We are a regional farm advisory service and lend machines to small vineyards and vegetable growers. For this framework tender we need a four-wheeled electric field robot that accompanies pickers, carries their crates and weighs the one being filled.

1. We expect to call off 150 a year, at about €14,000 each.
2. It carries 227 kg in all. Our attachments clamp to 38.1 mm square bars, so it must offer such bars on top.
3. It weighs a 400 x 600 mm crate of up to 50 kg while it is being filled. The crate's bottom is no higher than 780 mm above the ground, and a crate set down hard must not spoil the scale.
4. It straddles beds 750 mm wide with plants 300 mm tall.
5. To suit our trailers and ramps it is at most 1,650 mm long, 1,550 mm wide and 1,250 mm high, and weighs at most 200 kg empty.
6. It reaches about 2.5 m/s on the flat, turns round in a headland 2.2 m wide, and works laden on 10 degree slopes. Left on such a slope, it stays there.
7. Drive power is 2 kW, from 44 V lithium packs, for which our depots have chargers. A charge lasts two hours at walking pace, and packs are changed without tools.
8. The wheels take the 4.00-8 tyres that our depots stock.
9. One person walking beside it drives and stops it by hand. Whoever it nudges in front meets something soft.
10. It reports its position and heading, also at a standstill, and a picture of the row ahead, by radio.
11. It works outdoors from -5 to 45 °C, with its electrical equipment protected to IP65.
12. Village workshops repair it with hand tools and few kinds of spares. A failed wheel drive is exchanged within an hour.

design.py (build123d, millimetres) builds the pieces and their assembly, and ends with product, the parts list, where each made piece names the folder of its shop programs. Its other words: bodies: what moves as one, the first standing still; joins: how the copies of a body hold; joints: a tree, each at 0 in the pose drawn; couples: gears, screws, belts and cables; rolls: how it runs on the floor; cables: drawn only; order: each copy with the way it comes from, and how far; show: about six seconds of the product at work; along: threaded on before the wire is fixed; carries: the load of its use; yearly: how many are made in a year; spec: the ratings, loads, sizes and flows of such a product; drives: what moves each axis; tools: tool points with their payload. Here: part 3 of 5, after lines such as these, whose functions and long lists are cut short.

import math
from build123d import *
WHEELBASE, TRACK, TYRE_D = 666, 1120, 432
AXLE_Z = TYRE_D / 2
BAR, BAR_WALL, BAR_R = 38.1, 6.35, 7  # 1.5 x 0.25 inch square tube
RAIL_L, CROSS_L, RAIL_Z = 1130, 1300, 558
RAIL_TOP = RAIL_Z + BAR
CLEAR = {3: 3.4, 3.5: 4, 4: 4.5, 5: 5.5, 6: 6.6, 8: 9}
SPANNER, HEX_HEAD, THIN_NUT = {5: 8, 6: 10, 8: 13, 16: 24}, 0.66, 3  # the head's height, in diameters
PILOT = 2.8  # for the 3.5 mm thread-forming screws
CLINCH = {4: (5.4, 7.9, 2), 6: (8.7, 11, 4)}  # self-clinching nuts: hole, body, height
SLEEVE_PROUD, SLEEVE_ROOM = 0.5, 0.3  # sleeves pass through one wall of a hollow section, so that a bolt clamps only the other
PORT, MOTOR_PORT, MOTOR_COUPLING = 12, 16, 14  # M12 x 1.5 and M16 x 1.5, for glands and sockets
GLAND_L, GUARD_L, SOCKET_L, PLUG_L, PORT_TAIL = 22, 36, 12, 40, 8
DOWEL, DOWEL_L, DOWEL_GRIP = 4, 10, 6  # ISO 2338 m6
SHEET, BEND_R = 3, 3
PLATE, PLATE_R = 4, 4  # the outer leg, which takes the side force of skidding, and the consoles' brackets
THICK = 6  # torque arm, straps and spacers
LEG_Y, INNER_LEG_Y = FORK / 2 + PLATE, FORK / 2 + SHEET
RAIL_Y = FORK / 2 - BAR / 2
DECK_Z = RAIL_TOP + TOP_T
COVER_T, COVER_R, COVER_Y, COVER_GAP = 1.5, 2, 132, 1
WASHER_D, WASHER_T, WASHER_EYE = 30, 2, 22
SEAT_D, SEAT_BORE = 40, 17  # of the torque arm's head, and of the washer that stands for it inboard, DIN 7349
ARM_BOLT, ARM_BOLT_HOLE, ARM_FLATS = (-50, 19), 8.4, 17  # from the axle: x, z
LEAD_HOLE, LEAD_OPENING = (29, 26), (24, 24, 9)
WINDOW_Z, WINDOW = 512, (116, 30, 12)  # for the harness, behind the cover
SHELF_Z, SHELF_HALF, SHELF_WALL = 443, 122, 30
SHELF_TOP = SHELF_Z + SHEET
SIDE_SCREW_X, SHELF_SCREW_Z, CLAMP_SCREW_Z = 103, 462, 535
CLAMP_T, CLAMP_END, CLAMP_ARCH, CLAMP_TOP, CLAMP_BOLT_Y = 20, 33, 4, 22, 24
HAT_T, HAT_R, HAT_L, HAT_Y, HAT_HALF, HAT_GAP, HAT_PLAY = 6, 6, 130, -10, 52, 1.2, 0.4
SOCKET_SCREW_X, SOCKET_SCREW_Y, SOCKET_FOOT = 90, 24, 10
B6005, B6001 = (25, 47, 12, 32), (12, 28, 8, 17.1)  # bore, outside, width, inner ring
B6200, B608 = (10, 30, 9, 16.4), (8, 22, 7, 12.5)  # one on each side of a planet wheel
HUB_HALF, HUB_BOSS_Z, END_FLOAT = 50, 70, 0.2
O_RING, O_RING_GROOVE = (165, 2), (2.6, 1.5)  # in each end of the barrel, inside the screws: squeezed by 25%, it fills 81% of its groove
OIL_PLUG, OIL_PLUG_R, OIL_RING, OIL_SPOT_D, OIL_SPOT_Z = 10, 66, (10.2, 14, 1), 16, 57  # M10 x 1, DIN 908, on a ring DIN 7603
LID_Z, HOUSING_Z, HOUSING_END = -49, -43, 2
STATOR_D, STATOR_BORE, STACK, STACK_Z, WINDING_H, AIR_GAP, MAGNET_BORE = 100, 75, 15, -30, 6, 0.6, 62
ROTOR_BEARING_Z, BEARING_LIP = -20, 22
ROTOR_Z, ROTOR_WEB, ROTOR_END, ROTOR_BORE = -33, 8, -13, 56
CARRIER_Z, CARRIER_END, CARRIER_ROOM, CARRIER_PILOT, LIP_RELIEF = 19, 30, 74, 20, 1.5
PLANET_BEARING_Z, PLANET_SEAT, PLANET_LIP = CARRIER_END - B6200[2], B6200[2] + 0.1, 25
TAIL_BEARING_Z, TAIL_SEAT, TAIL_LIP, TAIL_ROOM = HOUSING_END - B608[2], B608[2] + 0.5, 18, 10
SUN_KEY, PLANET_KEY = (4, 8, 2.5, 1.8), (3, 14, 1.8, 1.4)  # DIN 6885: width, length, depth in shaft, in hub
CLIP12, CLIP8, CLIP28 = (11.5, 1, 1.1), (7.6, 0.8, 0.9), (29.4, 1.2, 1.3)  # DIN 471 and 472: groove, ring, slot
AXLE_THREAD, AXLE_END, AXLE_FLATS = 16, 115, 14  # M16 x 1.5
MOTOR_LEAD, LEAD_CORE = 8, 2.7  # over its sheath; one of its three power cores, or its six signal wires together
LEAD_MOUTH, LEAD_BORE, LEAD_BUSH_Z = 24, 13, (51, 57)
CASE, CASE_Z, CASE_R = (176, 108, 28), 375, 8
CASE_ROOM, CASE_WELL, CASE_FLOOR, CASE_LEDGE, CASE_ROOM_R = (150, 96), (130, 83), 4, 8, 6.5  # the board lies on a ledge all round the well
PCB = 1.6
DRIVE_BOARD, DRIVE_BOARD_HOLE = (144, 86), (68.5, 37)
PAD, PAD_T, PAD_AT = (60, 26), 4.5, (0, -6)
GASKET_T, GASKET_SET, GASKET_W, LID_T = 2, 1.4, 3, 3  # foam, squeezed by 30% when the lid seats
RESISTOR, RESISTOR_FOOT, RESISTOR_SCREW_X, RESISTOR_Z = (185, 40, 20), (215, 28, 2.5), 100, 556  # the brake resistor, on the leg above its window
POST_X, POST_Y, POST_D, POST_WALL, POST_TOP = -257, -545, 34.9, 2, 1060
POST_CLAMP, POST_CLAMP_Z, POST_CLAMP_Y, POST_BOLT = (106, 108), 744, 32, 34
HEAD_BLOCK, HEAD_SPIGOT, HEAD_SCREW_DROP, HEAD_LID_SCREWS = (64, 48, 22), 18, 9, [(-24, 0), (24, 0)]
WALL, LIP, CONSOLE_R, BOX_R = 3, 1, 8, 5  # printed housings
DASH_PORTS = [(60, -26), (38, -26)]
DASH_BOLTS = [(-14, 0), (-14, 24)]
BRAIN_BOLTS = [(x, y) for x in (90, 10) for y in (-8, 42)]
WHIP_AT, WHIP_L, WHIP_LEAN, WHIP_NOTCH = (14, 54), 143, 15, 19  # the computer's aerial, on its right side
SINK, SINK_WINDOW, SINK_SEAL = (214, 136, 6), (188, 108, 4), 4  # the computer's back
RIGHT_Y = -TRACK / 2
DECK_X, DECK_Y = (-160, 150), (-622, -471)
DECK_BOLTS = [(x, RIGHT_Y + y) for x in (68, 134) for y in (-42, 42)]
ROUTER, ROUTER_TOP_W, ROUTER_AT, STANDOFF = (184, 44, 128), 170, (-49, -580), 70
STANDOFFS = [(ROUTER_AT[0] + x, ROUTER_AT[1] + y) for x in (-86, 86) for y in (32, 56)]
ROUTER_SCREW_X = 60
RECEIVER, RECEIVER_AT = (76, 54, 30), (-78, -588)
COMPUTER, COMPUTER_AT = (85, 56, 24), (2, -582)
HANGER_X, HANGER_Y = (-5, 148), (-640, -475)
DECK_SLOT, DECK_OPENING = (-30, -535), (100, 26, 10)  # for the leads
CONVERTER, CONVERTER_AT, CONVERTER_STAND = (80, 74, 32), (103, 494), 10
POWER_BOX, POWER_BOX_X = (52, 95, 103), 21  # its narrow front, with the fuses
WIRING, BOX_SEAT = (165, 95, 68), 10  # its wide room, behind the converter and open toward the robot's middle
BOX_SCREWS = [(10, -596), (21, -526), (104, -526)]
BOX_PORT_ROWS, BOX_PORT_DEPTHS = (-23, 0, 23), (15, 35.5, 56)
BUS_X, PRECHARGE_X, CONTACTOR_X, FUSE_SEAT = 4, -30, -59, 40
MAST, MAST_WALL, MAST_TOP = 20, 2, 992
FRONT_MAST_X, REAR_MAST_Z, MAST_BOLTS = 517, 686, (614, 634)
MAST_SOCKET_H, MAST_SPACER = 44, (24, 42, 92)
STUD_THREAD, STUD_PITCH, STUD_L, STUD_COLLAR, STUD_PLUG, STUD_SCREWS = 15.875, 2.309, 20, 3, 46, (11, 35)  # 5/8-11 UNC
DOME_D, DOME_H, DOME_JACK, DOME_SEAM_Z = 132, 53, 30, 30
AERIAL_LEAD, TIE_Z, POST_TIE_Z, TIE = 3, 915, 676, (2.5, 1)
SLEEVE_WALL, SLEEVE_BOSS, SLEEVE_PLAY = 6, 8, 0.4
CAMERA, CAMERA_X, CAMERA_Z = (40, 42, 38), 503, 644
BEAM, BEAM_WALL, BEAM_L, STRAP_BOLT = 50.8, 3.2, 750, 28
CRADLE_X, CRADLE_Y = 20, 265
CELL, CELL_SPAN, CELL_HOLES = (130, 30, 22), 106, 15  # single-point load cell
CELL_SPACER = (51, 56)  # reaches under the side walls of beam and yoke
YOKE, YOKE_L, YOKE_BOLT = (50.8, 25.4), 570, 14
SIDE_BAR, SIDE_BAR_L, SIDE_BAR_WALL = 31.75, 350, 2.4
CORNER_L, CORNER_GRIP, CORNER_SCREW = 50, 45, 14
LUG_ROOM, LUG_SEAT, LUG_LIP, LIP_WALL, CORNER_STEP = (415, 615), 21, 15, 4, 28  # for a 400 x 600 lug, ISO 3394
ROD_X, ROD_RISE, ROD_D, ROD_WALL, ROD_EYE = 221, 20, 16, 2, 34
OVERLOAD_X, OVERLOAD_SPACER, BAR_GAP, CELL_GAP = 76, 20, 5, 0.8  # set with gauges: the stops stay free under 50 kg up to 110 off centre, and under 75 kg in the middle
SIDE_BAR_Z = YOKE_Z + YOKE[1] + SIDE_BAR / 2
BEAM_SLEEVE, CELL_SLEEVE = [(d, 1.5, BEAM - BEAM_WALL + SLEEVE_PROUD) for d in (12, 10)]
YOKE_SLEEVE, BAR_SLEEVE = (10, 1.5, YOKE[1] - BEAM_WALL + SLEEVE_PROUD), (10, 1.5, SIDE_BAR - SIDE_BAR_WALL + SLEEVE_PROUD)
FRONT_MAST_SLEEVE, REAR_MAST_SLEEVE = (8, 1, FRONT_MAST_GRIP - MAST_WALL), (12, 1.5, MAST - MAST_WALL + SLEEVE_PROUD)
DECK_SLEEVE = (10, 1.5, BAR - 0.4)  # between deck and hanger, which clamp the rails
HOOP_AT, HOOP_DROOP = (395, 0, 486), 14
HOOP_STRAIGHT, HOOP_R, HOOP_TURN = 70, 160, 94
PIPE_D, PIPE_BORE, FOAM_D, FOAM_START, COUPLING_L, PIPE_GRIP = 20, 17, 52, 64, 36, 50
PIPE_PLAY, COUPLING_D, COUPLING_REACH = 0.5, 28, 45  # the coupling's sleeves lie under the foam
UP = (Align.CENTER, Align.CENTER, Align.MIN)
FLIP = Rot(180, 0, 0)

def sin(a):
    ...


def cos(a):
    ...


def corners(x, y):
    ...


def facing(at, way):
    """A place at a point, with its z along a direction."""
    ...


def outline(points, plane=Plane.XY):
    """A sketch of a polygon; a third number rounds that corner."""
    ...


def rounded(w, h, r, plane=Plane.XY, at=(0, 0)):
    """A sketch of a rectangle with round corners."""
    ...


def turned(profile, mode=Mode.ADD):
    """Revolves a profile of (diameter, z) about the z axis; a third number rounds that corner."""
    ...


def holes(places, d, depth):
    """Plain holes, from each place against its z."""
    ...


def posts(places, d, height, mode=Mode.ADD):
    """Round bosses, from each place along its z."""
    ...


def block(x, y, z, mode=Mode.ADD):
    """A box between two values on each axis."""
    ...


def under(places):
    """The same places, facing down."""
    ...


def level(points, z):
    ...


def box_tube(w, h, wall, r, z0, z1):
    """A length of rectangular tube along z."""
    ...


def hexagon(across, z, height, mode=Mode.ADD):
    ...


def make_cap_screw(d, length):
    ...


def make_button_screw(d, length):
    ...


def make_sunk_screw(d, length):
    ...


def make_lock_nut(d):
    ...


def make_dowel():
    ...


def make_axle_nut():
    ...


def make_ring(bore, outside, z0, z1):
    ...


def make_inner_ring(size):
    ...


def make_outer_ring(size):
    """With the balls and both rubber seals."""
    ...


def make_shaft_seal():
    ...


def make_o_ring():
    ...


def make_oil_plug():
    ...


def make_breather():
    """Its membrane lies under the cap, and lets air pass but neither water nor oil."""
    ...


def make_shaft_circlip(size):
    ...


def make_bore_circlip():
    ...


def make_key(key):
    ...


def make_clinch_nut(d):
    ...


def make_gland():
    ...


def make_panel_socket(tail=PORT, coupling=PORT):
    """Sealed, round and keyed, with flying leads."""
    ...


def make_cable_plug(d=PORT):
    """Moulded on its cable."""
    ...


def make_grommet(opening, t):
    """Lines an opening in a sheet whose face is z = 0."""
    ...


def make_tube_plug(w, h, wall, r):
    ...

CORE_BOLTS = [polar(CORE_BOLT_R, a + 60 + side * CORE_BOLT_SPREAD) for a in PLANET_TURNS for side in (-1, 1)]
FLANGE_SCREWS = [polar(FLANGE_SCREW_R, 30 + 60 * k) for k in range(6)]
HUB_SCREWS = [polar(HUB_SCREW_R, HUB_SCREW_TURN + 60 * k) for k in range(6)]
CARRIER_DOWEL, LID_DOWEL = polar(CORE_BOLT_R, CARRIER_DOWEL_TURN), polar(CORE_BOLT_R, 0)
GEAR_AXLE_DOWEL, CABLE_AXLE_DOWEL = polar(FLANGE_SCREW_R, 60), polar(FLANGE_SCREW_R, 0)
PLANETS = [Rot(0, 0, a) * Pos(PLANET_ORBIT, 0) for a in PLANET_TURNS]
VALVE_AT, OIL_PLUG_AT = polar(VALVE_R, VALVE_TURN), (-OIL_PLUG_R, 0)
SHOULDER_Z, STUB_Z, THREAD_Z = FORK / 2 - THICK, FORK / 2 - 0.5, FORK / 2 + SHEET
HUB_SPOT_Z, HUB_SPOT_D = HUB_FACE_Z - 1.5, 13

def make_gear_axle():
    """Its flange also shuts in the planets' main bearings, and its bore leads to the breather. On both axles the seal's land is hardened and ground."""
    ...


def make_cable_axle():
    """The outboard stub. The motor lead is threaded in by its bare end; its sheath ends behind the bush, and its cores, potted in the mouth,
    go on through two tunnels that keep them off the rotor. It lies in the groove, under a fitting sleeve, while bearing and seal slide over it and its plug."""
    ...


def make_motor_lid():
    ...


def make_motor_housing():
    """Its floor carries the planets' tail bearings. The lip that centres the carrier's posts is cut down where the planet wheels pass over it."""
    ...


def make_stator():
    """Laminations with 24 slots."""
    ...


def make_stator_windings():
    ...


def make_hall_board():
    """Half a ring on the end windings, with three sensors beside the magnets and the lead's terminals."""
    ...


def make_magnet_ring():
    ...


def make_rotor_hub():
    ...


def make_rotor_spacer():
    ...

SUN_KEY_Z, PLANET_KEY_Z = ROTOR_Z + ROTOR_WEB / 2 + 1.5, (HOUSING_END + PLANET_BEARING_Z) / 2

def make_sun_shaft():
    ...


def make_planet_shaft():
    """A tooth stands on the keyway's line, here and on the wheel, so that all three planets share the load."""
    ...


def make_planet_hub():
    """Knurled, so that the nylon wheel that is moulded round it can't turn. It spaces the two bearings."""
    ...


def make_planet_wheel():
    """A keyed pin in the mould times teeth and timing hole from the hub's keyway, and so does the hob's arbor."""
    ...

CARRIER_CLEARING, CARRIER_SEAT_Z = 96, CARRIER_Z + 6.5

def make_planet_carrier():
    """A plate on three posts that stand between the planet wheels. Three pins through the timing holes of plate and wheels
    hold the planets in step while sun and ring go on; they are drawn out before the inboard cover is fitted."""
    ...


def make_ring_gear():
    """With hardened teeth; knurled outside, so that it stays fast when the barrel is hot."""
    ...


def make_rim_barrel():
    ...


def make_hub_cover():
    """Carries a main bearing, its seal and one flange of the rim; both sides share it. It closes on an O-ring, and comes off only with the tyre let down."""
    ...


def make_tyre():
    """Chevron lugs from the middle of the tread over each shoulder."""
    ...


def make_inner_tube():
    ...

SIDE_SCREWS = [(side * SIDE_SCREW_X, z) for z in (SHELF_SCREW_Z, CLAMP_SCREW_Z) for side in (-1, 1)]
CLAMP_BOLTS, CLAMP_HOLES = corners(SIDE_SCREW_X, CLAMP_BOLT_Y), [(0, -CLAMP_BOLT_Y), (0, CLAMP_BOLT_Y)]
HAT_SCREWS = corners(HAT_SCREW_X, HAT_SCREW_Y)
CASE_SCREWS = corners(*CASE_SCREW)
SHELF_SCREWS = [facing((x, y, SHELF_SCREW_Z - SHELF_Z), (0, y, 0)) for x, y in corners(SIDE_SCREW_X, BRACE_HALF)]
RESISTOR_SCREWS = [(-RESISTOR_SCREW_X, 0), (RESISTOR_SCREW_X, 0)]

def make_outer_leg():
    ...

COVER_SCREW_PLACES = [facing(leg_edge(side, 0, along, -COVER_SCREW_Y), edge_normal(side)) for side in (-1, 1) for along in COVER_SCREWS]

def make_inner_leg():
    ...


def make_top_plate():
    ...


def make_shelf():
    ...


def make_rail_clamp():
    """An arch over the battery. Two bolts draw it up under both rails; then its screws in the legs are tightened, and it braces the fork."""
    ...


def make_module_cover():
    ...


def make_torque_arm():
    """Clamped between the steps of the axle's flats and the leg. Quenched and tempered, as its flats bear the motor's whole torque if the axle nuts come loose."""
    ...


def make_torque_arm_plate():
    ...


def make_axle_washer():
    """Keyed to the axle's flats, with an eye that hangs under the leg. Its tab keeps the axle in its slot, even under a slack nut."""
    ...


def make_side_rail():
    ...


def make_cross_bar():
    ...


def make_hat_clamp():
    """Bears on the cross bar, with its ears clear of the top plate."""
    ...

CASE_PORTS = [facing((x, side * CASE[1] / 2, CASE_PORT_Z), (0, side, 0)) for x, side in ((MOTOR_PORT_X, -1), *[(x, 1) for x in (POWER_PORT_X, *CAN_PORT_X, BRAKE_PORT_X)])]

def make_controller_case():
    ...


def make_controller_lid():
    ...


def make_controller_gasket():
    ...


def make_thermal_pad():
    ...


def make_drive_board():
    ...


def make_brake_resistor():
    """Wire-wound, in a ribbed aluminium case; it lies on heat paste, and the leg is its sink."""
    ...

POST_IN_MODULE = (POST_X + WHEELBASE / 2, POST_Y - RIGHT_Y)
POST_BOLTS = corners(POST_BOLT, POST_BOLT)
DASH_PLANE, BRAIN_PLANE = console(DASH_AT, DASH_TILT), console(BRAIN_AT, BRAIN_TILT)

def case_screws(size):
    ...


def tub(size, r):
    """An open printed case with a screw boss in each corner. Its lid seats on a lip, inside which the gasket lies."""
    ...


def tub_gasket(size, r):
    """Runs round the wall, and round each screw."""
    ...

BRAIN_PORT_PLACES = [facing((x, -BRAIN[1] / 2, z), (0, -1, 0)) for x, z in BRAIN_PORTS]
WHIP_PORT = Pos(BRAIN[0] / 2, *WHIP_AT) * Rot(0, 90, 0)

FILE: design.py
def make_whip_aerial():
    with BuildPart() as aerial:
        turned([(0, -PORT_TAIL), (PORT, -PORT_TAIL), (PORT, 17, 2), (0, 17)])
        hexagon(15, 0, 3)
        with Locations(facing((0, 0, 11), (-sin(WHIP_LEAN), cos(WHIP_LEAN), 0))):
            Cone(4.5, 2.5, WHIP_L, align=UP)
    return aerial.part


# ================================================================ deck and power box
TRAY_Z = RAIL_TOP + SHEET
ROUTER_SHELF_Z = TRAY_Z + STANDOFF
HANGER_Z = RAIL_Z - SHEET
RECEIVER_SCREWS = [(-28, 0), (28, 0)]
COMPUTER_SCREWS = [(-29, -24.5), (29, 24.5)]
CONVERTER_SCREWS = [(0, -34), (0, 34)]
ROUTER_SCREWS = [(-ROUTER_SCREW_X, 0), (ROUTER_SCREW_X, 0)]


def shifted(points, by):
    return [(x + by[0], y + by[1]) for x, y in points]


def make_deck():
    with BuildPart() as deck:
        extrude(rounded(DECK_X[1] - DECK_X[0], DECK_Y[1] - DECK_Y[0], 8, at=(sum(DECK_X) / 2, sum(DECK_Y) / 2)), amount=SHEET)
        holes(level(DECK_BOLTS, SHEET), CLEAR[6], SHEET)
        holes(level(STANDOFFS, SHEET), CLEAR[5], SHEET)
        holes(level(shifted(RECEIVER_SCREWS, RECEIVER_AT) + shifted(COMPUTER_SCREWS, COMPUTER_AT), SHEET), CLEAR[3], SHEET)
        extrude(rounded(*DECK_OPENING, at=DECK_SLOT), amount=SHEET, mode=Mode.SUBTRACT)
    return deck.part


def make_router_shelf():
    with BuildPart() as shelf:
        extrude(rounded(ROUTER[0] + 4, 88, 6, at=(0, 20)), amount=SHEET)
        holes(level(shifted(STANDOFFS, (-ROUTER_AT[0], -ROUTER_AT[1])), SHEET), CLEAR[5], SHEET)
        holes(level(ROUTER_SCREWS, SHEET), CLEAR[4], SHEET)
    return shelf.part


def make_router():
    width, depth, height = ROUTER
    with BuildPart() as router:
        loft([outline([(-w / 2, front, 3), (w / 2, front, 3), (w / 2 - 16, depth / 2, 6), (16 - w / 2, depth / 2, 6)], Plane.XY.offset(z))
              for w, front, z in ((width, -depth / 2, 0), (ROUTER_TOP_W, 8 - depth / 2, height))], ruled=True)
        holes([p * FLIP for p in level(ROUTER_SCREWS, 0)], 4, 10)
        holes([facing((x, -depth / 2, height - 26), (0, -1, 0)) for x in (-64, 0, 25, 50)], 3, 8)  # lights
    return router.part


def make_receiver():
    length, width, height = RECEIVER
    with BuildPart() as receiver:
        extrude(rounded(width, height, 4, Plane.YZ, (0, height / 2)), amount=length / 2, both=True)
        for y in range(-18, 19, 6):
            block((-length, length), (y - 1, y + 1), (height - 1.5, height), Mode.SUBTRACT)
        posts([facing((x, width / 2, 15), (0, 1, 0)) for x in (-20, 0, 20)], 7, 9)  # two aerial jacks and the data socket
        holes([p * FLIP for p in level(RECEIVER_SCREWS, 0)], 3, 8)
    return receiver.part


def make_small_computer():
    """A single-board computer on its own pillars, with heat sink, sockets and a CAN and load cell hat."""
    length, width, height = COMPUTER
    with BuildPart() as computer:
        posts(level(corners(*COMPUTER_SCREWS[1]), 0), 6, height)
        extrude(rounded(length - 18, width, 3, Plane.XY.offset(8)), amount=PCB)
        extrude(rounded(length - 20, width, 3, Plane.XY.offset(height)), amount=PCB)
        block((-18, 4), (-12, 10), (8 + PCB, 18))
        block((-24, 24), (-27, -22), (8 + PCB, height))
        block((-24, 18), (22, width / 2), (8 + PCB, height))
        for y in (-13, 4):
            block((18, 36), (y - 7, y + 7), (8 + PCB, 22))
        block((-20, 12), (12, 22), (height + PCB, height + 11))
        block((-4, 20), (-18, -4), (height + PCB, height + 6))
        holes([p * FLIP for p in level(COMPUTER_SCREWS, 0)], 3, 7)
    return computer.part


def make_hanger():
    with BuildPart() as hanger:
        extrude(rounded(HANGER_X[1] - HANGER_X[0], HANGER_Y[1] - HANGER_Y[0], 3, at=(sum(HANGER_X) / 2, sum(HANGER_Y) / 2)), amount=SHEET)
        holes(level(DECK_BOLTS, SHEET), CLINCH[6][0], SHEET)
        holes(level(BOX_SCREWS, SHEET), CLEAR[3.5], SHEET)
    return hanger.part


def make_converter():
    width, height, depth = CONVERTER
    with BuildPart() as converter:
        extrude(rounded(width, height + 4, 4), amount=3)
        block((-width / 2, width / 2), (7 - height / 2, height / 2 - 7), (3, depth - 10))
        with Locations((0, 0, 3)):
            with GridLocations(7, 0, 12, 1):
                Box(2.6, height, depth - 3, align=UP)
        with Locations(*level(CONVERTER_SCREWS, 3)):
            Box(20, 10, depth, align=UP, mode=Mode.SUBTRACT)
        holes(level(CONVERTER_SCREWS, 3), CLEAR[4], 3)
        heads = corners(28, 22) + [(-14, 0), (14, 0)]  # of the screws that close it
        holes(level(heads, depth), 7, 10)
        posts(level(heads, depth - 10), 5.5, 2)
    return converter.part


BOX_PLACE = Plane(origin=(POWER_BOX_X, HANGER_Y[0] + POWER_BOX[1], HANGER_Z - POWER_BOX[2] / 2), x_dir=(1, 0, 0), z_dir=(0, -1, 0))
BOX = (POWER_BOX[0], POWER_BOX[2], POWER_BOX[1] - WALL)
BOX_DROP = BOX[1] - WIRING[1]  # the wide room passes under the deck's nuts
IN_BOX = Pos((WIRING[0] - BOX[0]) / 2, -BOX_DROP / 2) * Rot(0, 180, 0)
WIRING_AT = BOX_PLACE.location * IN_BOX
BOX_PORTS = [WIRING_AT * facing((WIRING[0] / 2, y, z), (1, 0, 0)) for z in BOX_PORT_DEPTHS for y in BOX_PORT_ROWS][:8]
BOX_SCREW_PLACES = level(BOX_SCREWS, RAIL_Z)
CONVERTER_PLACE = Plane(origin=(CONVERTER_AT[0], BOX_PLACE.origin.Y - CONVERTER_STAND, CONVERTER_AT[1]), x_dir=(1, 0, 0), z_dir=(0, -1, 0)).location
FOOT_SCREWS, PRECHARGE_SCREWS, FUSE_SCREWS = [(0, -37), (0, 37)], [(0, -21), (0, 21)], [(0, -41), (0, 41)]
BUS_SCREWS = shifted(FOOT_SCREWS, (BUS_X, 0)) + shifted(FOOT_SCREWS, (CONTACTOR_X, 0)) + shifted(PRECHARGE_SCREWS, (PRECHARGE_X, 0))


def make_power_box():
    """Two tubs back to back. The fuses are changed from outside; the cables come in at the rear, 50 mm from the terminals that face the wide cover."""
    inward = BOX_PLACE.location.inverse()
    hangers, converter = [inward * p for p in BOX_SCREW_PLACES], [inward * CONVERTER_PLACE * p for p in level(CONVERTER_SCREWS, 0)]
    with BuildPart() as room:
        tub(WIRING, BOX_R)
        posts(level(BUS_SCREWS, WALL), 9, BOX_SEAT - WALL)
        holes(level(BUS_SCREWS, BOX_SEAT), PILOT, BOX_SEAT - 1.5)
    with BuildPart() as box:
        tub(BOX, BOX_R)
        add(IN_BOX * room.part)
        block((WALL - BOX[0] / 2, BOX[0] / 2 - WALL), (-35, 30), (-WALL, WALL), Mode.SUBTRACT)  # way for the fuses' leads
        holes([inward * p for p in BOX_PORTS], PORT, WALL)
        posts([p * Pos(0, 0, -SHEET) * FLIP for p in hangers], 9, 14)
        holes(hangers, PILOT, SHEET + 11.5)
        posts(under(converter), 11, CONVERTER_STAND)
        holes(converter, 5, CONVERTER_STAND - 1)
        for x, y in FUSE_SCREWS:
            block((x - 5, x + 5), (y - math.copysign(5, y), math.copysign(BOX[1] / 2, y)), (WALL, FUSE_SEAT))
        holes(level(FUSE_SCREWS, FUSE_SEAT), PILOT, 10)
    return box.part


def make_power_box_gasket():
    return tub_gasket(BOX, BOX_R)

def make_power_box_lid():
    with BuildPart() as lid:
        extrude(rounded(*BOX[:2], 2), amount=WALL)
        block((-BOX[0] / 2 + 2, BOX[0] / 2 - 2), (-BOX[1] / 2, 1.5 - BOX[1] / 2), (WALL, WALL + 2))  # drip edge
        for y in (11 - BOX[1] / 2, BOX[1] / 2 - 11):  # seams
            block((-BOX[0] / 2, BOX[0] / 2), (y - 0.5, y + 0.5), (WALL - 0.8, WALL), Mode.SUBTRACT)
        holes(level(case_screws(BOX), WALL), CLEAR[3.5], WALL)
    return lid.part


def make_wiring_gasket():
    return tub_gasket(WIRING, BOX_R)


def make_wiring_cover():
    with BuildPart() as cover:
        extrude(rounded(*WIRING[:2], BOX_R), amount=LID_T)
        holes(level(case_screws(WIRING), LID_T), CLEAR[3.5], LID_T)
    return cover.part


def screw_foot(screws):
    """The flat foot of a unit in the power box."""
    extrude(rounded(12, 2 * screws[1][1] + 9, 2), amount=2)
    holes(level(screws, 2), CLEAR[3.5], 2)


def make_bus_block():
    """Three stepped rails (minus, switched plus, battery plus) and single ways for the fused and the 12 V leads. Cores go in from the side, screws from the top."""
    with BuildPart() as bus:
        screw_foot(FOOT_SCREWS)
        for step, height in enumerate((16, 34, 52)):
            block((-21, 21 - 14 * step), (-32, 32), (0, height))
            holes(level([(14 - 14 * step, y) for y in range(-27, 28, 9)], height), 6, 3)
    return bus.part


def make_contactor():
    with BuildPart() as relay:
        screw_foot(FOOT_SCREWS)
        extrude(rounded(34, 60, 4), amount=38)
        posts(level([(0, -16), (0, 16)], 38), 6, 10)  # studs
    return relay.part


def make_precharge_relay():
    with BuildPart() as relay:
        screw_foot(PRECHARGE_SCREWS)
        extrude(rounded(18, 32, 2), amount=30)
        with Locations((0, 0, 30)):
            with GridLocations(8, 16, 2, 2):
                Box(0.8, 6.3, 9, align=UP)
    return relay.part


def make_fuse_holder():
    with BuildPart() as holder:
        screw_foot(FUSE_SCREWS)
        extrude(rounded(26, 68, 3), amount=34)
        with Locations((0, 0, 34)):
            with GridLocations(0, 13, 1, 5):
                Box(19, 5, 10, align=UP)
    return holder.part


# ================================================================ antennas and camera
STUD_SCREW_PLACES = [facing((0, -MAST / 2, -drop), (0, -1, 0)) for drop in STUD_SCREWS]
FRONT_MAST_BOLTS = [facing((-MAST / 2, 0, z - MAST_TOP), (-1, 0, 0)) for z in MAST_BOLTS]
REAR_MAST_BOLTS = [facing((0, MAST / 2, POST_CLAMP_Z + side * POST_BOLT - MAST_TOP), (0, 1, 0)) for side in (-1, 1)]


def mast(foot_z, bolts, d, sleeve):
    """With its top on z = 0."""
    box_tube(MAST, MAST, MAST_WALL, 0, foot_z - MAST_TOP, 0)
    holes(STUD_SCREW_PLACES, CLEAR[5], MAST_WALL)
    holes(bolts, CLEAR[d], MAST)
    holes(bolts, sleeve[0] + SLEEVE_ROOM, MAST_WALL)


SLEEVE = BAR + 2 * SLEEVE_PLAY
FRONT_MAST_Z = RAIL_TOP + SLEEVE_WALL
FOOT_BOLT_PLACES = [facing((MAST / 2 + SLEEVE_WALL, 0, z - RAIL_TOP), (1, 0, 0)) for z in MAST_BOLTS]


def make_front_mast():
    with BuildPart() as tube:
        mast(FRONT_MAST_Z, FRONT_MAST_BOLTS, 5, FRONT_MAST_SLEEVE)
    return tube.part


def make_rear_mast():
    with BuildPart() as tube:
        mast(REAR_MAST_Z, REAR_MAST_BOLTS, 8, REAR_MAST_SLEEVE)
    return tube.part


def make_mast_spacer():
    """Stands the rear mast off the post, so that its dome is clear."""
    width, depth, height = MAST_SPACER
    with BuildPart() as spacer:
        extrude(rounded(width, height, 8, Plane.XZ), amount=-depth)
        extrude(rounded(width - 8, height - 48, 4, Plane.XZ), amount=-depth, mode=Mode.SUBTRACT)
        holes([facing((0, depth, side * POST_BOLT), (0, 1, 0)) for side in (-1, 1)], CLEAR[8], depth)
    return spacer.part


STUD_PLUG_D = MAST - 2 * MAST_WALL - 0.4
STUD_END = STUD_COLLAR + STUD_L
STUD_LOWER = [(STUD_PLUG_D - 2, -STUD_PLUG), (STUD_PLUG_D, 1 - STUD_PLUG), (STUD_PLUG_D, 0), (MAST, 0)]
STUD_UPPER = [(MAST, STUD_COLLAR), (12.6, STUD_COLLAR), (12.6, STUD_COLLAR + 4), (STUD_THREAD, STUD_COLLAR + 4), (STUD_THREAD, STUD_END - 1.5), (STUD_THREAD - 3, STUD_END)]
STUD_TAPS = [facing((0, -STUD_PLUG_D / 2, -drop), (0, -1, 0)) for drop in STUD_SCREWS]


def make_antenna_stud():
    with BuildPart() as stud:
        turned([(0, -STUD_PLUG), *STUD_LOWER, *STUD_UPPER, (0, STUD_END)])
        holes(STUD_TAPS, 5, STUD_PLUG_D)
    return stud.part


def make_antenna():
    r = DOME_D / 2
    with BuildPart() as antenna:
        with BuildSketch(Plane.XZ):
            with BuildLine():
                Polyline((0, STUD_L + 3), (STUD_THREAD / 2, STUD_L + 3), (STUD_THREAD / 2, 0), (15, 0), (16, 3), (35, 5), (47, 23), (r - 3, 27), (r, 29), (r, 33), (r - 1, 34))
                ThreePointArc((r - 1, 34), (48, 45), (24, DOME_H - 1.5))
                ThreePointArc((24, DOME_H - 1.5), (12, DOME_H - 0.4), (0, DOME_H))
                Line((0, DOME_H), (0, STUD_L + 3))
            make_face()
        revolve(axis=Axis.Z)
        turned([(DOME_D - 3, DOME_SEAM_Z), (DOME_D, DOME_SEAM_Z), (DOME_D, DOME_SEAM_Z + 2), (DOME_D - 3, DOME_SEAM_Z + 2)], Mode.SUBTRACT)  # seam of the dome
        posts([Pos(DOME_JACK, 0, 6) * FLIP], 11, 20)  # TNC jack and plug
    return antenna.part


def make_mast_tie():
    """Round a mast, and the antenna's lead on its -y face."""
    half, (width, t) = MAST / 2, TIE
    loop = outline([(-half, half), (-half, -half), (-1, -half - AERIAL_LEAD), (1, -half - AERIAL_LEAD), (half, -half), (half, half)])
    with BuildPart() as tie:
        extrude(offset(loop, t, mode=Mode.PRIVATE), amount=width)
        block((half, half + 4.5), (-2.2, 2.2), (-1, width + 1))
        extrude(loop, amount=width, mode=Mode.SUBTRACT)
    return tie.part


def make_post_tie():
    """Round a post, and the leads that come down behind it."""
    (width, t), r = TIE, POST_D / 2
    with BuildSketch() as loop:
        Circle(r)
        add(outline([(-r * cos(14), r * sin(14)), (r * cos(14), r * sin(14)), (7, POST_CLAMP_Y + 10, 2), (-7, POST_CLAMP_Y + 10, 2)]))
    with BuildPart() as tie:
        extrude(offset(loop.sketch, t, mode=Mode.PRIVATE), amount=width)
        block((r, r + 4.5), (-2.2, 2.2), (-1, width + 1))
        extrude(loop.sketch, amount=width, mode=Mode.SUBTRACT)
    return tie.part


def rail_sleeve(x0, x1, bolt_x):
    """Slides over a rail's end; a screw in an insert on its right side bears on the rail. The origin lies on the rail's top."""
    half = SLEEVE / 2
    extrude(outline([(-half - SLEEVE_BOSS, -SLEEVE - SLEEVE_WALL, 3), (half + SLEEVE_WALL, -SLEEVE - SLEEVE_WALL, 3), (half + SLEEVE_WALL, SLEEVE_WALL, 3), (-half - SLEEVE_BOSS, SLEEVE_WALL, 3)],
                    Plane.YZ.offset(x0)), amount=x1 - x0)
    extrude(rounded(SLEEVE, SLEEVE, 5, Plane.YZ.offset(x0), (-SLEEVE_PLAY, -half)), amount=x1 - x0, mode=Mode.SUBTRACT)
    holes([sleeve_screw(bolt_x)], 7, SLEEVE_BOSS)


def sleeve_screw(x):
    return facing((x, -SLEEVE / 2 - SLEEVE_BOSS, -BAR / 2), (0, -1, 0))


def make_mast_foot():
    """A socket for the mast, on a sleeve for the rail; the bolts draw the mast against the socket's front wall."""
    half, top = MAST / 2, SLEEVE_WALL + MAST_SOCKET_H
    back, side = -half - SLEEVE_PLAY, half + SLEEVE_PLAY / 2
    with BuildPart() as foot:
        rail_sleeve(back - SLEEVE_WALL, 46, 14)
        extrude(rounded(half - back + 2 * SLEEVE_WALL, 2 * (side + SLEEVE_WALL), 3, Plane.XY.offset(SLEEVE_WALL), ((half + back) / 2, 0)), amount=MAST_SOCKET_H)
        block((back, half), (-side, side), (SLEEVE_WALL, top), Mode.SUBTRACT)
        holes(FOOT_BOLT_PLACES, CLEAR[5], SLEEVE_WALL)
        holes([place * Pos(0, 0, -SLEEVE_WALL - MAST) for place in FOOT_BOLT_PLACES], FRONT_MAST_SLEEVE[0] + 2 * SLEEVE_ROOM, MAST)
    return foot.part


CAMERA_SCREWS = [facing((-7, y, CAMERA_Z - RAIL_TOP), (-1, 0, 0)) for y in (-12, 12)]


def make_camera_mount():
    with BuildPart() as mount:
        rail_sleeve(-7, 46, 22)
        extrude(rounded(CAMERA[1], 66, 4, Plane.YZ, (0, 34)), amount=-7)
        for x in (-7, 40):  # ribs under the sleeve
            block((x, x + 6), (-24, 20), (-SLEEVE - SLEEVE_WALL - 7, -SLEEVE - SLEEVE_WALL))
        holes(CAMERA_SCREWS, CLEAR[4], 7)
    return mount.part


def make_camera():
    depth, width, height = CAMERA
    with BuildPart() as camera:
        extrude(rounded(width, height, 5, Plane.YZ), amount=depth)
        chamfer(camera.edges().group_by(Axis.X)[-1], 2)
        lenses = [facing((depth, y, 0), (1, 0, 0)) for y in (-10, 10)]
        posts(lenses, 12, 2)
        holes([p * Pos(0, 0, 2) for p in lenses], 8, 1.5)
        holes([facing((0, y, 0), (-1, 0, 0)) for y in (-12, 12)], 4, 8)
    return camera.part


# ================================================================ weighing cradle
CELL_X = CRADLE_X - CELL_SPAN / 2
CELL_FIXED = [(CRADLE_X - CELL_SPAN, side * CELL_HOLES / 2) for side in (-1, 1)]
CELL_FREE = [(CRADLE_X, side * CELL_HOLES / 2) for side in (-1, 1)]
STRAP_BOLTS = [(i * WHEELBASE / 2 + j * STRAP_BOLT, 0) for i in (-1, 1) for j in (-1, 1)]
YOKE_BOLTS = corners(YOKE_BOLT, CRADLE_Y)
YOKE_SEATS = level([(0, y) for _, y in CELL_FREE], YOKE[1]) + under(level(YOKE_BOLTS, 0))
BAR_SEATS = level([(-YOKE_BOLT, 0), (YOKE_BOLT, 0)], SIDE_BAR)
OVERLOAD_Z = DECK_Z + OVERLOAD_SPACER
OVERLOAD_FIXED, OVERLOAD_ENDS = [[(0, -y), (0, y)] for y in (YOKE_BOLT, CRADLE_Y)]
OVERLOAD_SEATS = level(OVERLOAD_FIXED, YOKE[1]) + under(level(OVERLOAD_ENDS, 0))
BEAM_BOLTS = CELL_FIXED + shifted(OVERLOAD_FIXED, (OVERLOAD_X, 0)) + [(CRADLE_X, 0)]
CORNER_X = SIDE_BAR_L / 2 - CORNER_GRIP  # where the corner's sleeve begins
CORNER_HALF = SIDE_BAR / 2 + SLEEVE_PLAY + WALL
ROD_L = 2 * (CRADLE_Y + CORNER_HALF)
CORNER_PILOTS = [facing((side * (CORNER_X + CORNER_SCREW), 0, 0), (0, 0, -1)) for side in (-1, 1)]
ROD_PILOTS = [facing((ROD_D / 2, 0, side * CRADLE_Y), (1, 0, 0)) for side in (-1, 1)]


def lying_tube(w, h, wall, length, axis):
    """A light alloy tube along x or y, with its underside on z = 0."""
    plane = Plane.YZ if axis == "x" else Plane.XZ
    with BuildSketch(plane) as section:
        with Locations((0, h / 2)):
            Rectangle(w, h)
            Rectangle(w - 2 * wall, h - 2 * wall, mode=Mode.SUBTRACT)
    extrude(section.sketch, amount=length / 2, both=True)


def make_cradle_beam():
    with BuildPart() as beam:
        lying_tube(BEAM, BEAM, BEAM_WALL, BEAM_L, "x")
        holes(level(STRAP_BOLTS, BEAM), CLEAR[8], BEAM)
        holes(level(BEAM_BOLTS, BEAM), CLEAR[6], BEAM)
        holes(under(level(STRAP_BOLTS, 0)), BEAM_SLEEVE[0] + SLEEVE_ROOM, BEAM_WALL)
        holes(under(level(BEAM_BOLTS, 0)), CELL_SLEEVE[0] + SLEEVE_ROOM, BEAM_WALL)
    return beam.part


def make_beam_strap():
    with BuildPart() as strap:
        extrude(rounded(2 * STRAP_BOLT + 26, 40, 6), amount=THICK)
        holes(level([(-STRAP_BOLT, 0), (STRAP_BOLT, 0)], THICK), CLEAR[8], THICK)
    return strap.part


def make_cell_spacer():
    with BuildPart() as spacer:
        extrude(rounded(*CELL_SPACER, 3), amount=THICK)
        holes(level([(0, y) for _, y in CELL_FREE], THICK), CLEAR[6], THICK)
    return spacer.part


def make_load_cell():
    length, width, height = CELL
    with BuildPart() as cell:
        Box(length, width, height, align=UP)
        holes([facing((x, width / 2, height / 2), (0, 1, 0)) for x in (-14, 14)], 17, width)
        block((-14, 14), (-width, width), (height / 2 - 4, height / 2 + 4), Mode.SUBTRACT)
        holes(level(corners(CELL_SPAN / 2, CELL_HOLES / 2), height), 6, height)
    return cell.part


def flat_tube(seats):
    with BuildPart() as tube:
        lying_tube(*YOKE, BEAM_WALL, YOKE_L, "y")
        holes(seats, CLEAR[6], YOKE[1])
        holes(seats, YOKE_SLEEVE[0] + SLEEVE_ROOM, BEAM_WALL)
    return tube.part


def make_cradle_yoke():
    return flat_tube(YOKE_SEATS)


def make_overload_bar():
    """Stands on the beam beside the yoke. A bolt at each end catches the cradle bar above it, before a load on one side can twist the cell too far."""
    return flat_tube(OVERLOAD_SEATS)


def make_overload_spacer():
    with BuildPart() as spacer:
        extrude(rounded(*CELL_SPACER, 3), amount=OVERLOAD_SPACER)
        holes(level(OVERLOAD_FIXED, OVERLOAD_SPACER), CLEAR[6], OVERLOAD_SPACER)
    return spacer.part


def make_cradle_bar():
    with BuildPart() as bar:
        lying_tube(SIDE_BAR, SIDE_BAR, SIDE_BAR_WALL, SIDE_BAR_L, "x")
        holes(BAR_SEATS, CLEAR[6], SIDE_BAR)
        holes(BAR_SEATS, BAR_SLEEVE[0] + SLEEVE_ROOM, SIDE_BAR_WALL)
        holes(CORNER_PILOTS, PILOT, SIDE_BAR_WALL)
    return bar.part


def cradle_corner(side):
    """A sleeve for the bar's end, a cup for the lug's corner, and an eye for the rod. The origin lies on the bar's axis, at the sleeve's mouth."""
    h, eye, top = CORNER_HALF, ROD_X - CORNER_X, LUG_SEAT + LUG_LIP
    stop, lip = LUG_ROOM[0] / 2 - CORNER_X, LUG_ROOM[1] / 2 - CRADLE_Y
    with BuildPart() as corner:
        extrude(outline([(0, -h), (CORNER_L, -h), (CORNER_L, -3), (CORNER_L + 8, 5), (eye, 5), (eye, top), (0, top)], Plane.XZ), amount=h, both=True)
        posts([facing((eye, -h, ROD_RISE), (0, 1, 0))], ROD_EYE, 2 * h)
        block((CORNER_STEP, stop + LIP_WALL), (0, side * (lip + LIP_WALL)), (LUG_SEAT - 6, top))
        block((0, stop), (-side * h, side * lip), (LUG_SEAT, 2 * top), Mode.SUBTRACT)
        holes([facing((eye, h, ROD_RISE), (0, 1, 0))], ROD_D + 0.6, 2 * h)
        half = SIDE_BAR / 2 + SLEEVE_PLAY
        block((0, CORNER_GRIP), (-half, half), (-SIDE_BAR / 2, half + SLEEVE_PLAY), Mode.SUBTRACT)
        holes([facing((CORNER_SCREW, 0, -h), (0, 0, -1))], CLEAR[3.5], WALL + 1)
        holes([facing((eye + ROD_EYE / 2, 0, ROD_RISE), (1, 0, 0))], CLEAR[3.5], ROD_EYE / 2)
    return corner.part


def make_cradle_corner():
    return cradle_corner(1)


def make_mirrored_cradle_corner():
    return cradle_corner(-1)


def make_cradle_rod():
    with BuildPart() as rod:
        turned([(ROD_D - 2 * ROD_WALL, -ROD_L / 2), (ROD_D, -ROD_L / 2), (ROD_D, ROD_L / 2), (ROD_D - 2 * ROD_WALL, ROD_L / 2)])
        holes(ROD_PILOTS, PILOT, 2 * ROD_WALL)
    return rod.part


def sleeve(d, wall, length):
    with BuildPart() as tube:
        Cylinder(d / 2, length, align=UP)
        Cylinder(d / 2 - wall, length, align=UP, mode=Mode.SUBTRACT)
    return tube.part


def make_beam_sleeve():
    return sleeve(*BEAM_SLEEVE)


def make_cell_sleeve():
    return sleeve(*CELL_SLEEVE)


def make_yoke_sleeve():
    return sleeve(*YOKE_SLEEVE)


def make_bar_sleeve():
    return sleeve(*BAR_SLEEVE)


def make_front_mast_sleeve():
    return sleeve(*FRONT_MAST_SLEEVE)


def make_rear_mast_sleeve():
    return sleeve(*REAR_MAST_SLEEVE)


def make_deck_sleeve():
    return sleeve(*DECK_SLEEVE)


# ================================================================ foam hoop
HOOP_PLACE = Pos(*HOOP_AT) * Rot(0, HOOP_DROOP, 0)
HOOP_SPREAD = COVER_Y - FOAM_D / 2  # the foam reaches as far out as the modules' covers
HOOP_FLARE = math.degrees(math.acos(1 - HOOP_SPREAD / (2 * HOOP_R)))
HOOP_FLARE_END = Vector(HOOP_STRAIGHT + HOOP_R * sin(HOOP_FLARE), TRACK / 2 + HOOP_R * (1 - cos(HOOP_FLARE)))
HOOP_BEND_END = Vector(HOOP_STRAIGHT + HOOP_R * (2 * sin(HOOP_FLARE) + sin(HOOP_TURN)), TRACK / 2 + HOOP_SPREAD - HOOP_R + HOOP_R * cos(HOOP_TURN))
HOOP_WAY = Vector(cos(HOOP_TURN), -sin(HOOP_TURN))
HOOP_APEX = HOOP_BEND_END + HOOP_WAY * (HOOP_BEND_END.Y / sin(HOOP_TURN))
COUPLING_STOP = 3
SOCKET_SCREWS = [(SOCKET_SCREW_X, side * SOCKET_SCREW_Y) for side in (-1, 1)]


def hoop_half(outside, bore, start, short):
    """The left half, in the hoop's plane; turned over, it is the right half."""
    with BuildLine() as path:
        Line((start, TRACK / 2), (HOOP_STRAIGHT, TRACK / 2))
        TangentArc((HOOP_STRAIGHT, TRACK / 2), HOOP_FLARE_END, tangent=Vector(1, 0))
        RadiusArc(HOOP_FLARE_END, HOOP_BEND_END, HOOP_R)
        Line(HOOP_BEND_END, HOOP_APEX - HOOP_WAY * short)
    with BuildSketch(Plane(origin=(start, TRACK / 2, 0), z_dir=(1, 0, 0))) as section:
        Circle(outside / 2)
        Circle(bore / 2, mode=Mode.SUBTRACT)
    sweep(section.sketch, path=path.line)


def make_hoop_tube():
    """Bent for this one track, where a pliant core would follow the modules"""
    with BuildPart() as tube:
        hoop_half(PIPE_D, PIPE_BORE, 0, COUPLING_STOP)
        holes([Pos(PIPE_GRIP / 2, TRACK / 2, PIPE_D / 2)], PILOT, PIPE_D)
    return tube.part


def make_hoop_foam():
    with BuildPart() as foam:
        hoop_half(FOAM_D, PIPE_D, FOAM_START, COUPLING_L / 2 + 1)
        posts([facing(HOOP_APEX, -HOOP_WAY)], COUPLING_D, COUPLING_REACH + 1, Mode.SUBTRACT)  # stretched over the coupling
    return foam.part


COUPLING_ARMS = [facing((0, 0, 0), (-HOOP_WAY.X, -side * HOOP_WAY.Y, 0)) for side in (-1, 1)]


def make_hoop_coupling():
    with BuildPart() as coupling:
        with Locations(*COUPLING_ARMS):
            Cylinder(FOAM_D / 2 - 3, COUPLING_L / 2, align=UP)
            Cylinder(COUPLING_D / 2, COUPLING_REACH, align=UP)
        posts([facing((0, -4, 0), (0, 1, 0))], FOAM_D - 2, 8)
        holes([p * Pos(0, 0, COUPLING_REACH) for p in COUPLING_ARMS], PIPE_D + PIPE_PLAY, COUPLING_REACH - COUPLING_STOP)
    return coupling.part


def make_hoop_socket():
    """Stands on a front shelf; the origin is the shelf's middle."""
    pipe = Pos(HOOP_AT[0] - WHEELBASE / 2, 0, HOOP_AT[2] - SHELF_TOP) * Rot(0, HOOP_DROOP, 0)
    with BuildPart() as socket:
        extrude(rounded(64, 66, 6, at=(SOCKET_SCREW_X - 4, 0)), amount=SOCKET_FOOT)
        extrude(outline([(58, SOCKET_FOOT), (SHELF_HALF - 14, SOCKET_FOOT), (SHELF_HALF - 14, 24), (58, 36)], Plane.XZ), amount=10, both=True)
        posts([pipe * Pos(-4, 0, 0) * Rot(0, 90, 0)], 32, PIPE_GRIP + 4)
        holes([pipe * Pos(PIPE_GRIP + 20, 0, 0) * Rot(0, 90, 0)], PIPE_D + PIPE_PLAY, PIPE_GRIP + 20)
        holes([pipe * Pos(PIPE_GRIP / 2, 0, 16)], CLEAR[3.5], 10)
        holes(level(SOCKET_SCREWS, SOCKET_FOOT), CLEAR[5], SOCKET_FOOT)
    return socket.part


# ================================================================ places
HERE = Location()
SIDES = (-1, 1, 1, -1)  # of the modules: front right, front left, rear left, rear right
CENTRES = [Pos(end * WHEELBASE / 2, side * TRACK / 2, 0) for end, side in zip((1, 1, -1, -1), SIDES)]
MODULES = [centre * Rot(0, 0, 90 + 90 * side) for centre, side in zip(CENTRES, SIDES)]
FRONT_SHELVES, REAR_SHELVES = [[centre * Pos(0, 0, SHELF_TOP) for centre in pair] for pair in (CENTRES[:2], CENTRES[2:])]
HUBS = [module * Pos(0, 0, AXLE_Z) * Rot(-90, 0, 0) for module in MODULES]
BOTH = [HERE, FLIP]  # inboard and outboard
ON_LEG = Pos(0, -LEG_Y, AXLE_Z) * Rot(90, 0, 0)
AXLE_ENDS = [Rot(0, 0, 180) * Pos(0, LEG_Y - INNER_LEG_Y, 0) * ON_LEG, ON_LEG]
CONTROLLERS, RESISTORS = [[module * Pos(0, -LEG_Y, z) * Rot(90, 0, 0) for module in MODULES] for z in (CASE_Z, RESISTOR_Z)]
RAILS = [Pos(0, side * TRACK / 2 + y, RAIL_Z + BAR / 2) * Rot(0, 90, 0) for side in (-1, 1) for y in (-RAIL_Y, RAIL_Y)]
CROSS_BARS = [Pos(end * WHEELBASE / 2, 0, DECK_Z + BAR / 2) * Rot(90, 0, 0) for end in (1, -1)]
POST = Pos(POST_X, POST_Y, 0)
POSTS = [POST, MODULES[2] * Pos(*POST_IN_MODULE)]  # the left one carries only a stop button
POST_HEADS = [post * Pos(0, 0, POST_TOP) for post in POSTS]
STOPS = [head * Pos(0, 0, HEAD_BLOCK[2]) for head in POST_HEADS]
CLAMP_BOLT_PLACES = [facing((POST_X + x, POST_Y - POST_CLAMP_Y, POST_CLAMP_Z + z), (0, -1, 0)) for x, z in POST_BOLTS]
DASH_PLACE, BRAIN_PLACE, BOX_AT = DASH_PLANE.location, BRAIN_PLANE.location, BOX_PLACE.location
DASH_PORT_PLACES = [DASH_PLACE * place * FLIP for place in level(DASH_PORTS, 0)]
BRAIN_PORTS_AT = [BRAIN_PLACE * place for place in BRAIN_PORT_PLACES]
PANEL_GLANDS = [DASH_PORT_PLACES[0], BRAIN_PORTS_AT[0], *BOX_PORTS]
PANEL_SOCKETS = [DASH_PORT_PLACES[1], BRAIN_PORTS_AT[1]]
SOCKETS = [case * port for case in CONTROLLERS for port in CASE_PORTS[2:4]] + PANEL_SOCKETS
NETWORK_PORT, WHIP = BRAIN_PORTS_AT[2], BRAIN_PLACE * WHIP_PORT
CONSOLE_BOLTS = [place * bolt * FLIP for place, bolts in ((DASH_PLACE, level(DASH_BOLTS, 0)), (BRAIN_PLACE, level(BRAIN_BOLTS, -SINK[2]))) for bolt in bolts]
DOWELS = [Pos(*CARRIER_DOWEL, HOUSING_END + DOWEL_GRIP - DOWEL_L), Pos(*LID_DOWEL, HOUSING_Z + DOWEL_GRIP - DOWEL_L),
          Pos(*GEAR_AXLE_DOWEL, CARRIER_END + DOWEL_GRIP - DOWEL_L), Pos(*CABLE_AXLE_DOWEL, HOUSING_Z + DOWEL_GRIP - DOWEL_L)]
MAST_FOOT, CAMERA_MOUNT = Pos(FRONT_MAST_X, RIGHT_Y + RAIL_Y, RAIL_TOP), Pos(CAMERA_X, RIGHT_Y - RAIL_Y, RAIL_TOP)
SLEEVE_SCREWS = [MAST_FOOT * sleeve_screw(14), CAMERA_MOUNT * sleeve_screw(22)]
MASTS = [Pos(FRONT_MAST_X, RIGHT_Y + RAIL_Y, MAST_TOP), Pos(POST_X + POST_BOLT, POST_Y + POST_CLAMP_Y + MAST_SPACER[1] + MAST / 2, MAST_TOP)]
ANTENNAS = [place * Pos(0, 0, STUD_COLLAR) * Rot(0, 0, turn) for place, turn in zip(MASTS, (0, 180))]
BEAM_Z = DECK_Z - BEAM
CRADLE_ENDS = [Pos(CRADLE_X, side * CRADLE_Y, SIDE_BAR_Z) * Rot(0, 0, turn) * Pos(CORNER_X, 0, 0) for turn in (0, 180) for side in (-1, 1)]
OVERLOAD = Pos(OVERLOAD_X, 0, OVERLOAD_Z)
BAR_STOPS = [OVERLOAD * place for place in level(OVERLOAD_ENDS, 0)]
STOP_NUTS = [*[stop * Pos(0, 0, z) for z in (YOKE[1], -SLEEVE_PROUD - THIN_NUT) for stop in BAR_STOPS], *[Pos(CRADLE_X, 0, z) for z in (DECK_Z, BEAM_Z - SLEEVE_PROUD - THIN_NUT)]]
RODS = [Pos(CRADLE_X, 0, SIDE_BAR_Z + ROD_RISE) * Rot(0, 0, turn) * Pos(ROD_X, 0, 0) * Rot(90, 0, 0) for turn in (0, 180)]
HOOP_HALVES = [HOOP_PLACE * FLIP, HOOP_PLACE]


def up(z):
    return Pos(0, 0, z)


def copies(piece, *places):
    """A copy for each way of taking one place from each list, outermost first; a single place stands for a list of one."""
    spots = [HERE]
    for some in places:
        spots = [spot * place for spot in spots for place in (some if isinstance(some, list) else [some])]
    return [spot * piece for spot in spots]


if __name__ == "__main__":
    assembly = Compound(children=[
        *copies(make_top_plate(), MODULES, up(RAIL_TOP)),  # Top plate
        *copies(make_outer_leg(), MODULES),  # Outer leg
        *copies(make_inner_leg(), MODULES),  # Inner leg
        *copies(make_shelf(), MODULES, up(SHELF_Z)),  # Shelf
        *copies(make_rail_clamp(), MODULES, level([(-SIDE_SCREW_X, 0), (SIDE_SCREW_X, 0)], RAIL_Z)),  # Rail clamp
        *copies(make_clinch_nut(6), MODULES, up(SHELF_Z), SHELF_SCREWS, up(-SHEET) * FLIP),  # Shelf nut
        *copies(make_button_screw(6, 12), MODULES, [facing((x, y, z), (0, y, 0)) for y in (INNER_LEG_Y, -LEG_Y) for x, z in SIDE_SCREWS]),  # Leg screw
        *copies(make_cap_screw(8, 50), MODULES, under(level(CLAMP_BOLTS, RAIL_Z - CLAMP_ARCH))),  # Rail bolt
        *copies(make_module_cover(), MODULES),  # Module cover
        *copies(make_grommet(WINDOW, PLATE), MODULES, ON_LEG * Pos(0, WINDOW_Z - AXLE_Z)),  # Window grommet
        *copies(make_grommet(LEAD_OPENING, PLATE), MODULES, ON_LEG * Pos(*LEAD_HOLE)),  # Lead grommet
        *copies(make_clinch_nut(4), MODULES, COVER_SCREW_PLACES, up(-PLATE - COVER_T) * FLIP),  # Cover nut
        *copies(make_sunk_screw(4, 8), MODULES, COVER_SCREW_PLACES),  # Cover screw
        *copies(make_torque_arm(), MODULES, ON_LEG * up(-PLATE - THICK)),  # Torque arm
        *copies(make_torque_arm_plate(), MODULES, ON_LEG * Pos(*ARM_BOLT)),  # Torque arm plate
        *copies(make_button_screw(8, 25), MODULES, ON_LEG * Pos(*ARM_BOLT, SHEET)),  # Torque arm bolt
        *copies(make_lock_nut(8), MODULES, ON_LEG * Pos(*ARM_BOLT, -PLATE - THICK) * FLIP),  # Torque arm nut
        *copies(make_ring(SEAT_BORE, SEAT_D, 0, THICK), HUBS, up(SHOULDER_Z)),  # Seat washer
        *copies(make_axle_washer(), MODULES, AXLE_ENDS),  # Axle washer
        *copies(make_axle_nut(), MODULES, AXLE_ENDS, up(WASHER_T)),  # Axle nut
        *copies(make_side_rail(), RAILS),  # Side rail
        *copies(make_cross_bar(), CROSS_BARS),  # Cross bar
        *copies(make_tube_plug(BAR, BAR, BAR_WALL, BAR_R), [bar * end * up(length / 2) for bars, length in ((RAILS, RAIL_L), (CROSS_BARS, CROSS_L)) for bar in bars for end in BOTH]),  # Bar plug
        *copies(make_hat_clamp(), MODULES, Pos(0, HAT_Y, DECK_Z)),  # Hat clamp
        *copies(make_sunk_screw(8, 16), MODULES, Pos(0, HAT_Y, DECK_Z), level(HAT_SCREWS, HAT_GAP + HAT_T)),  # Hat screw

        *copies(make_gear_axle(), HUBS),  # Gear axle
        *copies(make_breather(), HUBS, up(AXLE_END)),  # Breather
        *copies(make_planet_carrier(), HUBS),  # Planet carrier
        *copies(make_cap_screw(6, 12), HUBS, under(level(FLANGE_SCREWS, CARRIER_SEAT_Z))),  # Gear axle screw
        *copies(make_motor_housing(), HUBS),  # Motor housing
        *copies(make_motor_lid(), HUBS),  # Motor lid
        *copies(make_cable_axle(), HUBS, FLIP),  # Cable axle
        *copies(make_ring(MOTOR_LEAD, LEAD_BORE, *LEAD_BUSH_Z), HUBS, FLIP),  # Lead bush
        *copies(make_dowel(), HUBS, DOWELS),  # Dowel
        *copies(make_sunk_screw(6, 12), HUBS, under(level(FLANGE_SCREWS, LID_Z))),  # Cable axle screw
        *copies(make_sunk_screw(6, 65), HUBS, under(level(CORE_BOLTS, LID_Z))),  # Core bolt
        *copies(make_stator(), HUBS, up(STACK_Z)),  # Motor stator
        *copies(make_stator_windings(), HUBS, up(STACK_Z)),  # Motor windings
        *copies(make_hall_board(), HUBS, up(STACK_Z)),  # Hall sensor board
        *copies(make_magnet_ring(), HUBS, up(STACK_Z)),  # Motor rotor
        *copies(make_rotor_hub(), HUBS),  # Rotor hub
        *copies(make_rotor_spacer(), HUBS),  # Rotor spacer
        *copies(make_sun_shaft(), HUBS),  # Sun shaft
        *copies(make_key(SUN_KEY), HUBS, Pos(B6001[0] / 2 - SUN_KEY[2], 0, SUN_KEY_Z) * Rot(0, 90, 0)),  # Rotor key
        *copies(make_shaft_circlip(CLIP12), HUBS, up(ROTOR_Z - CLIP12[1])),  # Rotor circlip
        *copies(make_inner_ring(B6001), HUBS, [up(ROTOR_BEARING_Z + B6001[2]), up(ROTOR_BEARING_Z)]),  # Rotor bearing inner ring
        *copies(make_outer_ring(B6001), HUBS, [up(ROTOR_BEARING_Z + B6001[2]), up(ROTOR_BEARING_Z)]),  # Rotor bearing outer ring

        *copies(make_bore_circlip(), HUBS, up(ROTOR_BEARING_Z - CLIP28[1])),  # Bearing circlip
        *copies(make_planet_shaft(), HUBS, PLANETS),  # Planet shaft
        *copies(make_planet_hub(), HUBS, PLANETS),  # Planet hub
        *copies(make_planet_wheel(), HUBS, PLANETS),  # Planet wheel
        *copies(make_key(PLANET_KEY), HUBS, PLANETS, Pos(B6200[0] / 2 - PLANET_KEY[2], 0, PLANET_KEY_Z) * Rot(0, 90, 0)),  # Planet key
        *copies(make_shaft_circlip(CLIP8), HUBS, PLANETS, up(TAIL_BEARING_Z - CLIP8[1])),  # Planet circlip
        *copies(make_inner_ring(B6200), HUBS, PLANETS, up(PLANET_BEARING_Z)),  # Planet bearing inner ring
        *copies(make_outer_ring(B6200), HUBS, PLANETS, up(PLANET_BEARING_Z)),  # Planet bearing outer ring
        *copies(make_inner_ring(B608), HUBS, PLANETS, up(TAIL_BEARING_Z)),  # Tail bearing inner ring
        *copies(make_outer_ring(B608), HUBS, PLANETS, up(TAIL_BEARING_Z)),  # Tail bearing outer ring
        *copies(make_ring_gear(), HUBS),  # Ring gear
        *copies(make_rim_barrel(), HUBS),  # Rim barrel
        *copies(make_hub_cover(), HUBS, BOTH),  # Hub cover
        *copies(make_cap_screw(6, 16), HUBS, BOTH, level(HUB_SCREWS, HUB_SPOT_Z)),  # Hub screw
        *copies(make_o_ring(), HUBS, BOTH, up(HUB_HALF - O_RING_GROOVE[1] / 2)),  # Hub O-ring
        *copies(make_ring(*OIL_RING[:2], 0, OIL_RING[2]), HUBS, BOTH, Pos(*OIL_PLUG_AT, OIL_SPOT_Z)),  # Oil plug ring
        *copies(make_oil_plug(), HUBS, BOTH, Pos(*OIL_PLUG_AT, OIL_SPOT_Z + OIL_RING[2])),  # Oil plug
        *copies(make_inner_ring(B6005), HUBS, BOTH, up(HUB_HALF)),  # Wheel bearing inner ring
        *copies(make_outer_ring(B6005), HUBS, BOTH, up(HUB_HALF)),  # Wheel bearing outer ring
        *copies(make_shaft_seal(), HUBS, BOTH, up(HUB_BOSS_Z) * FLIP),  # Wheel seal
        *copies(make_tyre(), [centre * up(AXLE_Z) * Rot(-90, 0, 0) for centre in CENTRES]),  # Tyre
        *copies(make_inner_tube(), HUBS),  # Inner tube

        *copies(make_controller_case(), CONTROLLERS),  # Controller case
        *copies(make_thermal_pad(), CONTROLLERS, Pos(*PAD_AT, CASE_FLOOR)),  # Thermal pad
        *copies(make_drive_board(), CONTROLLERS, up(CASE_LEDGE)),  # Drive board
        *copies(make_cap_screw(3, 5), CONTROLLERS, level(corners(*DRIVE_BOARD_HOLE), CASE_LEDGE + PCB)),  # Drive board screw
        *copies(make_controller_gasket(), CONTROLLERS, up(CASE[2] - GASKET_SET)),  # Controller gasket
        *copies(make_controller_lid(), CONTROLLERS, up(CASE[2])),  # Controller lid
        *copies(make_cap_screw(4, 35), CONTROLLERS, level(CASE_SCREWS, CASE[2] + LID_T)),  # Controller screw
        *copies(make_panel_socket(MOTOR_PORT, MOTOR_COUPLING), CONTROLLERS, CASE_PORTS[0]),  # Motor socket
        *copies(make_cable_plug(MOTOR_COUPLING), CONTROLLERS, CASE_PORTS[0] * up(SOCKET_L)),  # Motor plug
        *copies(make_panel_socket(), CONTROLLERS, CASE_PORTS[1]),  # Power socket
        *copies(make_cable_plug(), CONTROLLERS, CASE_PORTS[1] * up(SOCKET_L)),  # Power plug
        *copies(make_panel_socket(), CONTROLLERS, CASE_PORTS[4]),  # Brake socket
        *copies(make_cable_plug(), CONTROLLERS, CASE_PORTS[4] * up(SOCKET_L)),  # Brake plug
        *copies(make_brake_resistor(), RESISTORS),  # Brake resistor
        *copies(make_cap_screw(4, 6), RESISTORS, level(RESISTOR_SCREWS, RESISTOR_FOOT[2])),  # Resistor screw
        *copies(make_gland(), PANEL_GLANDS),  # Cable gland
        *copies(make_panel_socket(), SOCKETS),  # CAN socket
        *copies(make_cable_plug(), SOCKETS, up(SOCKET_L)),  # CAN plug
        NETWORK_PORT * make_panel_socket(),  # Network socket-1
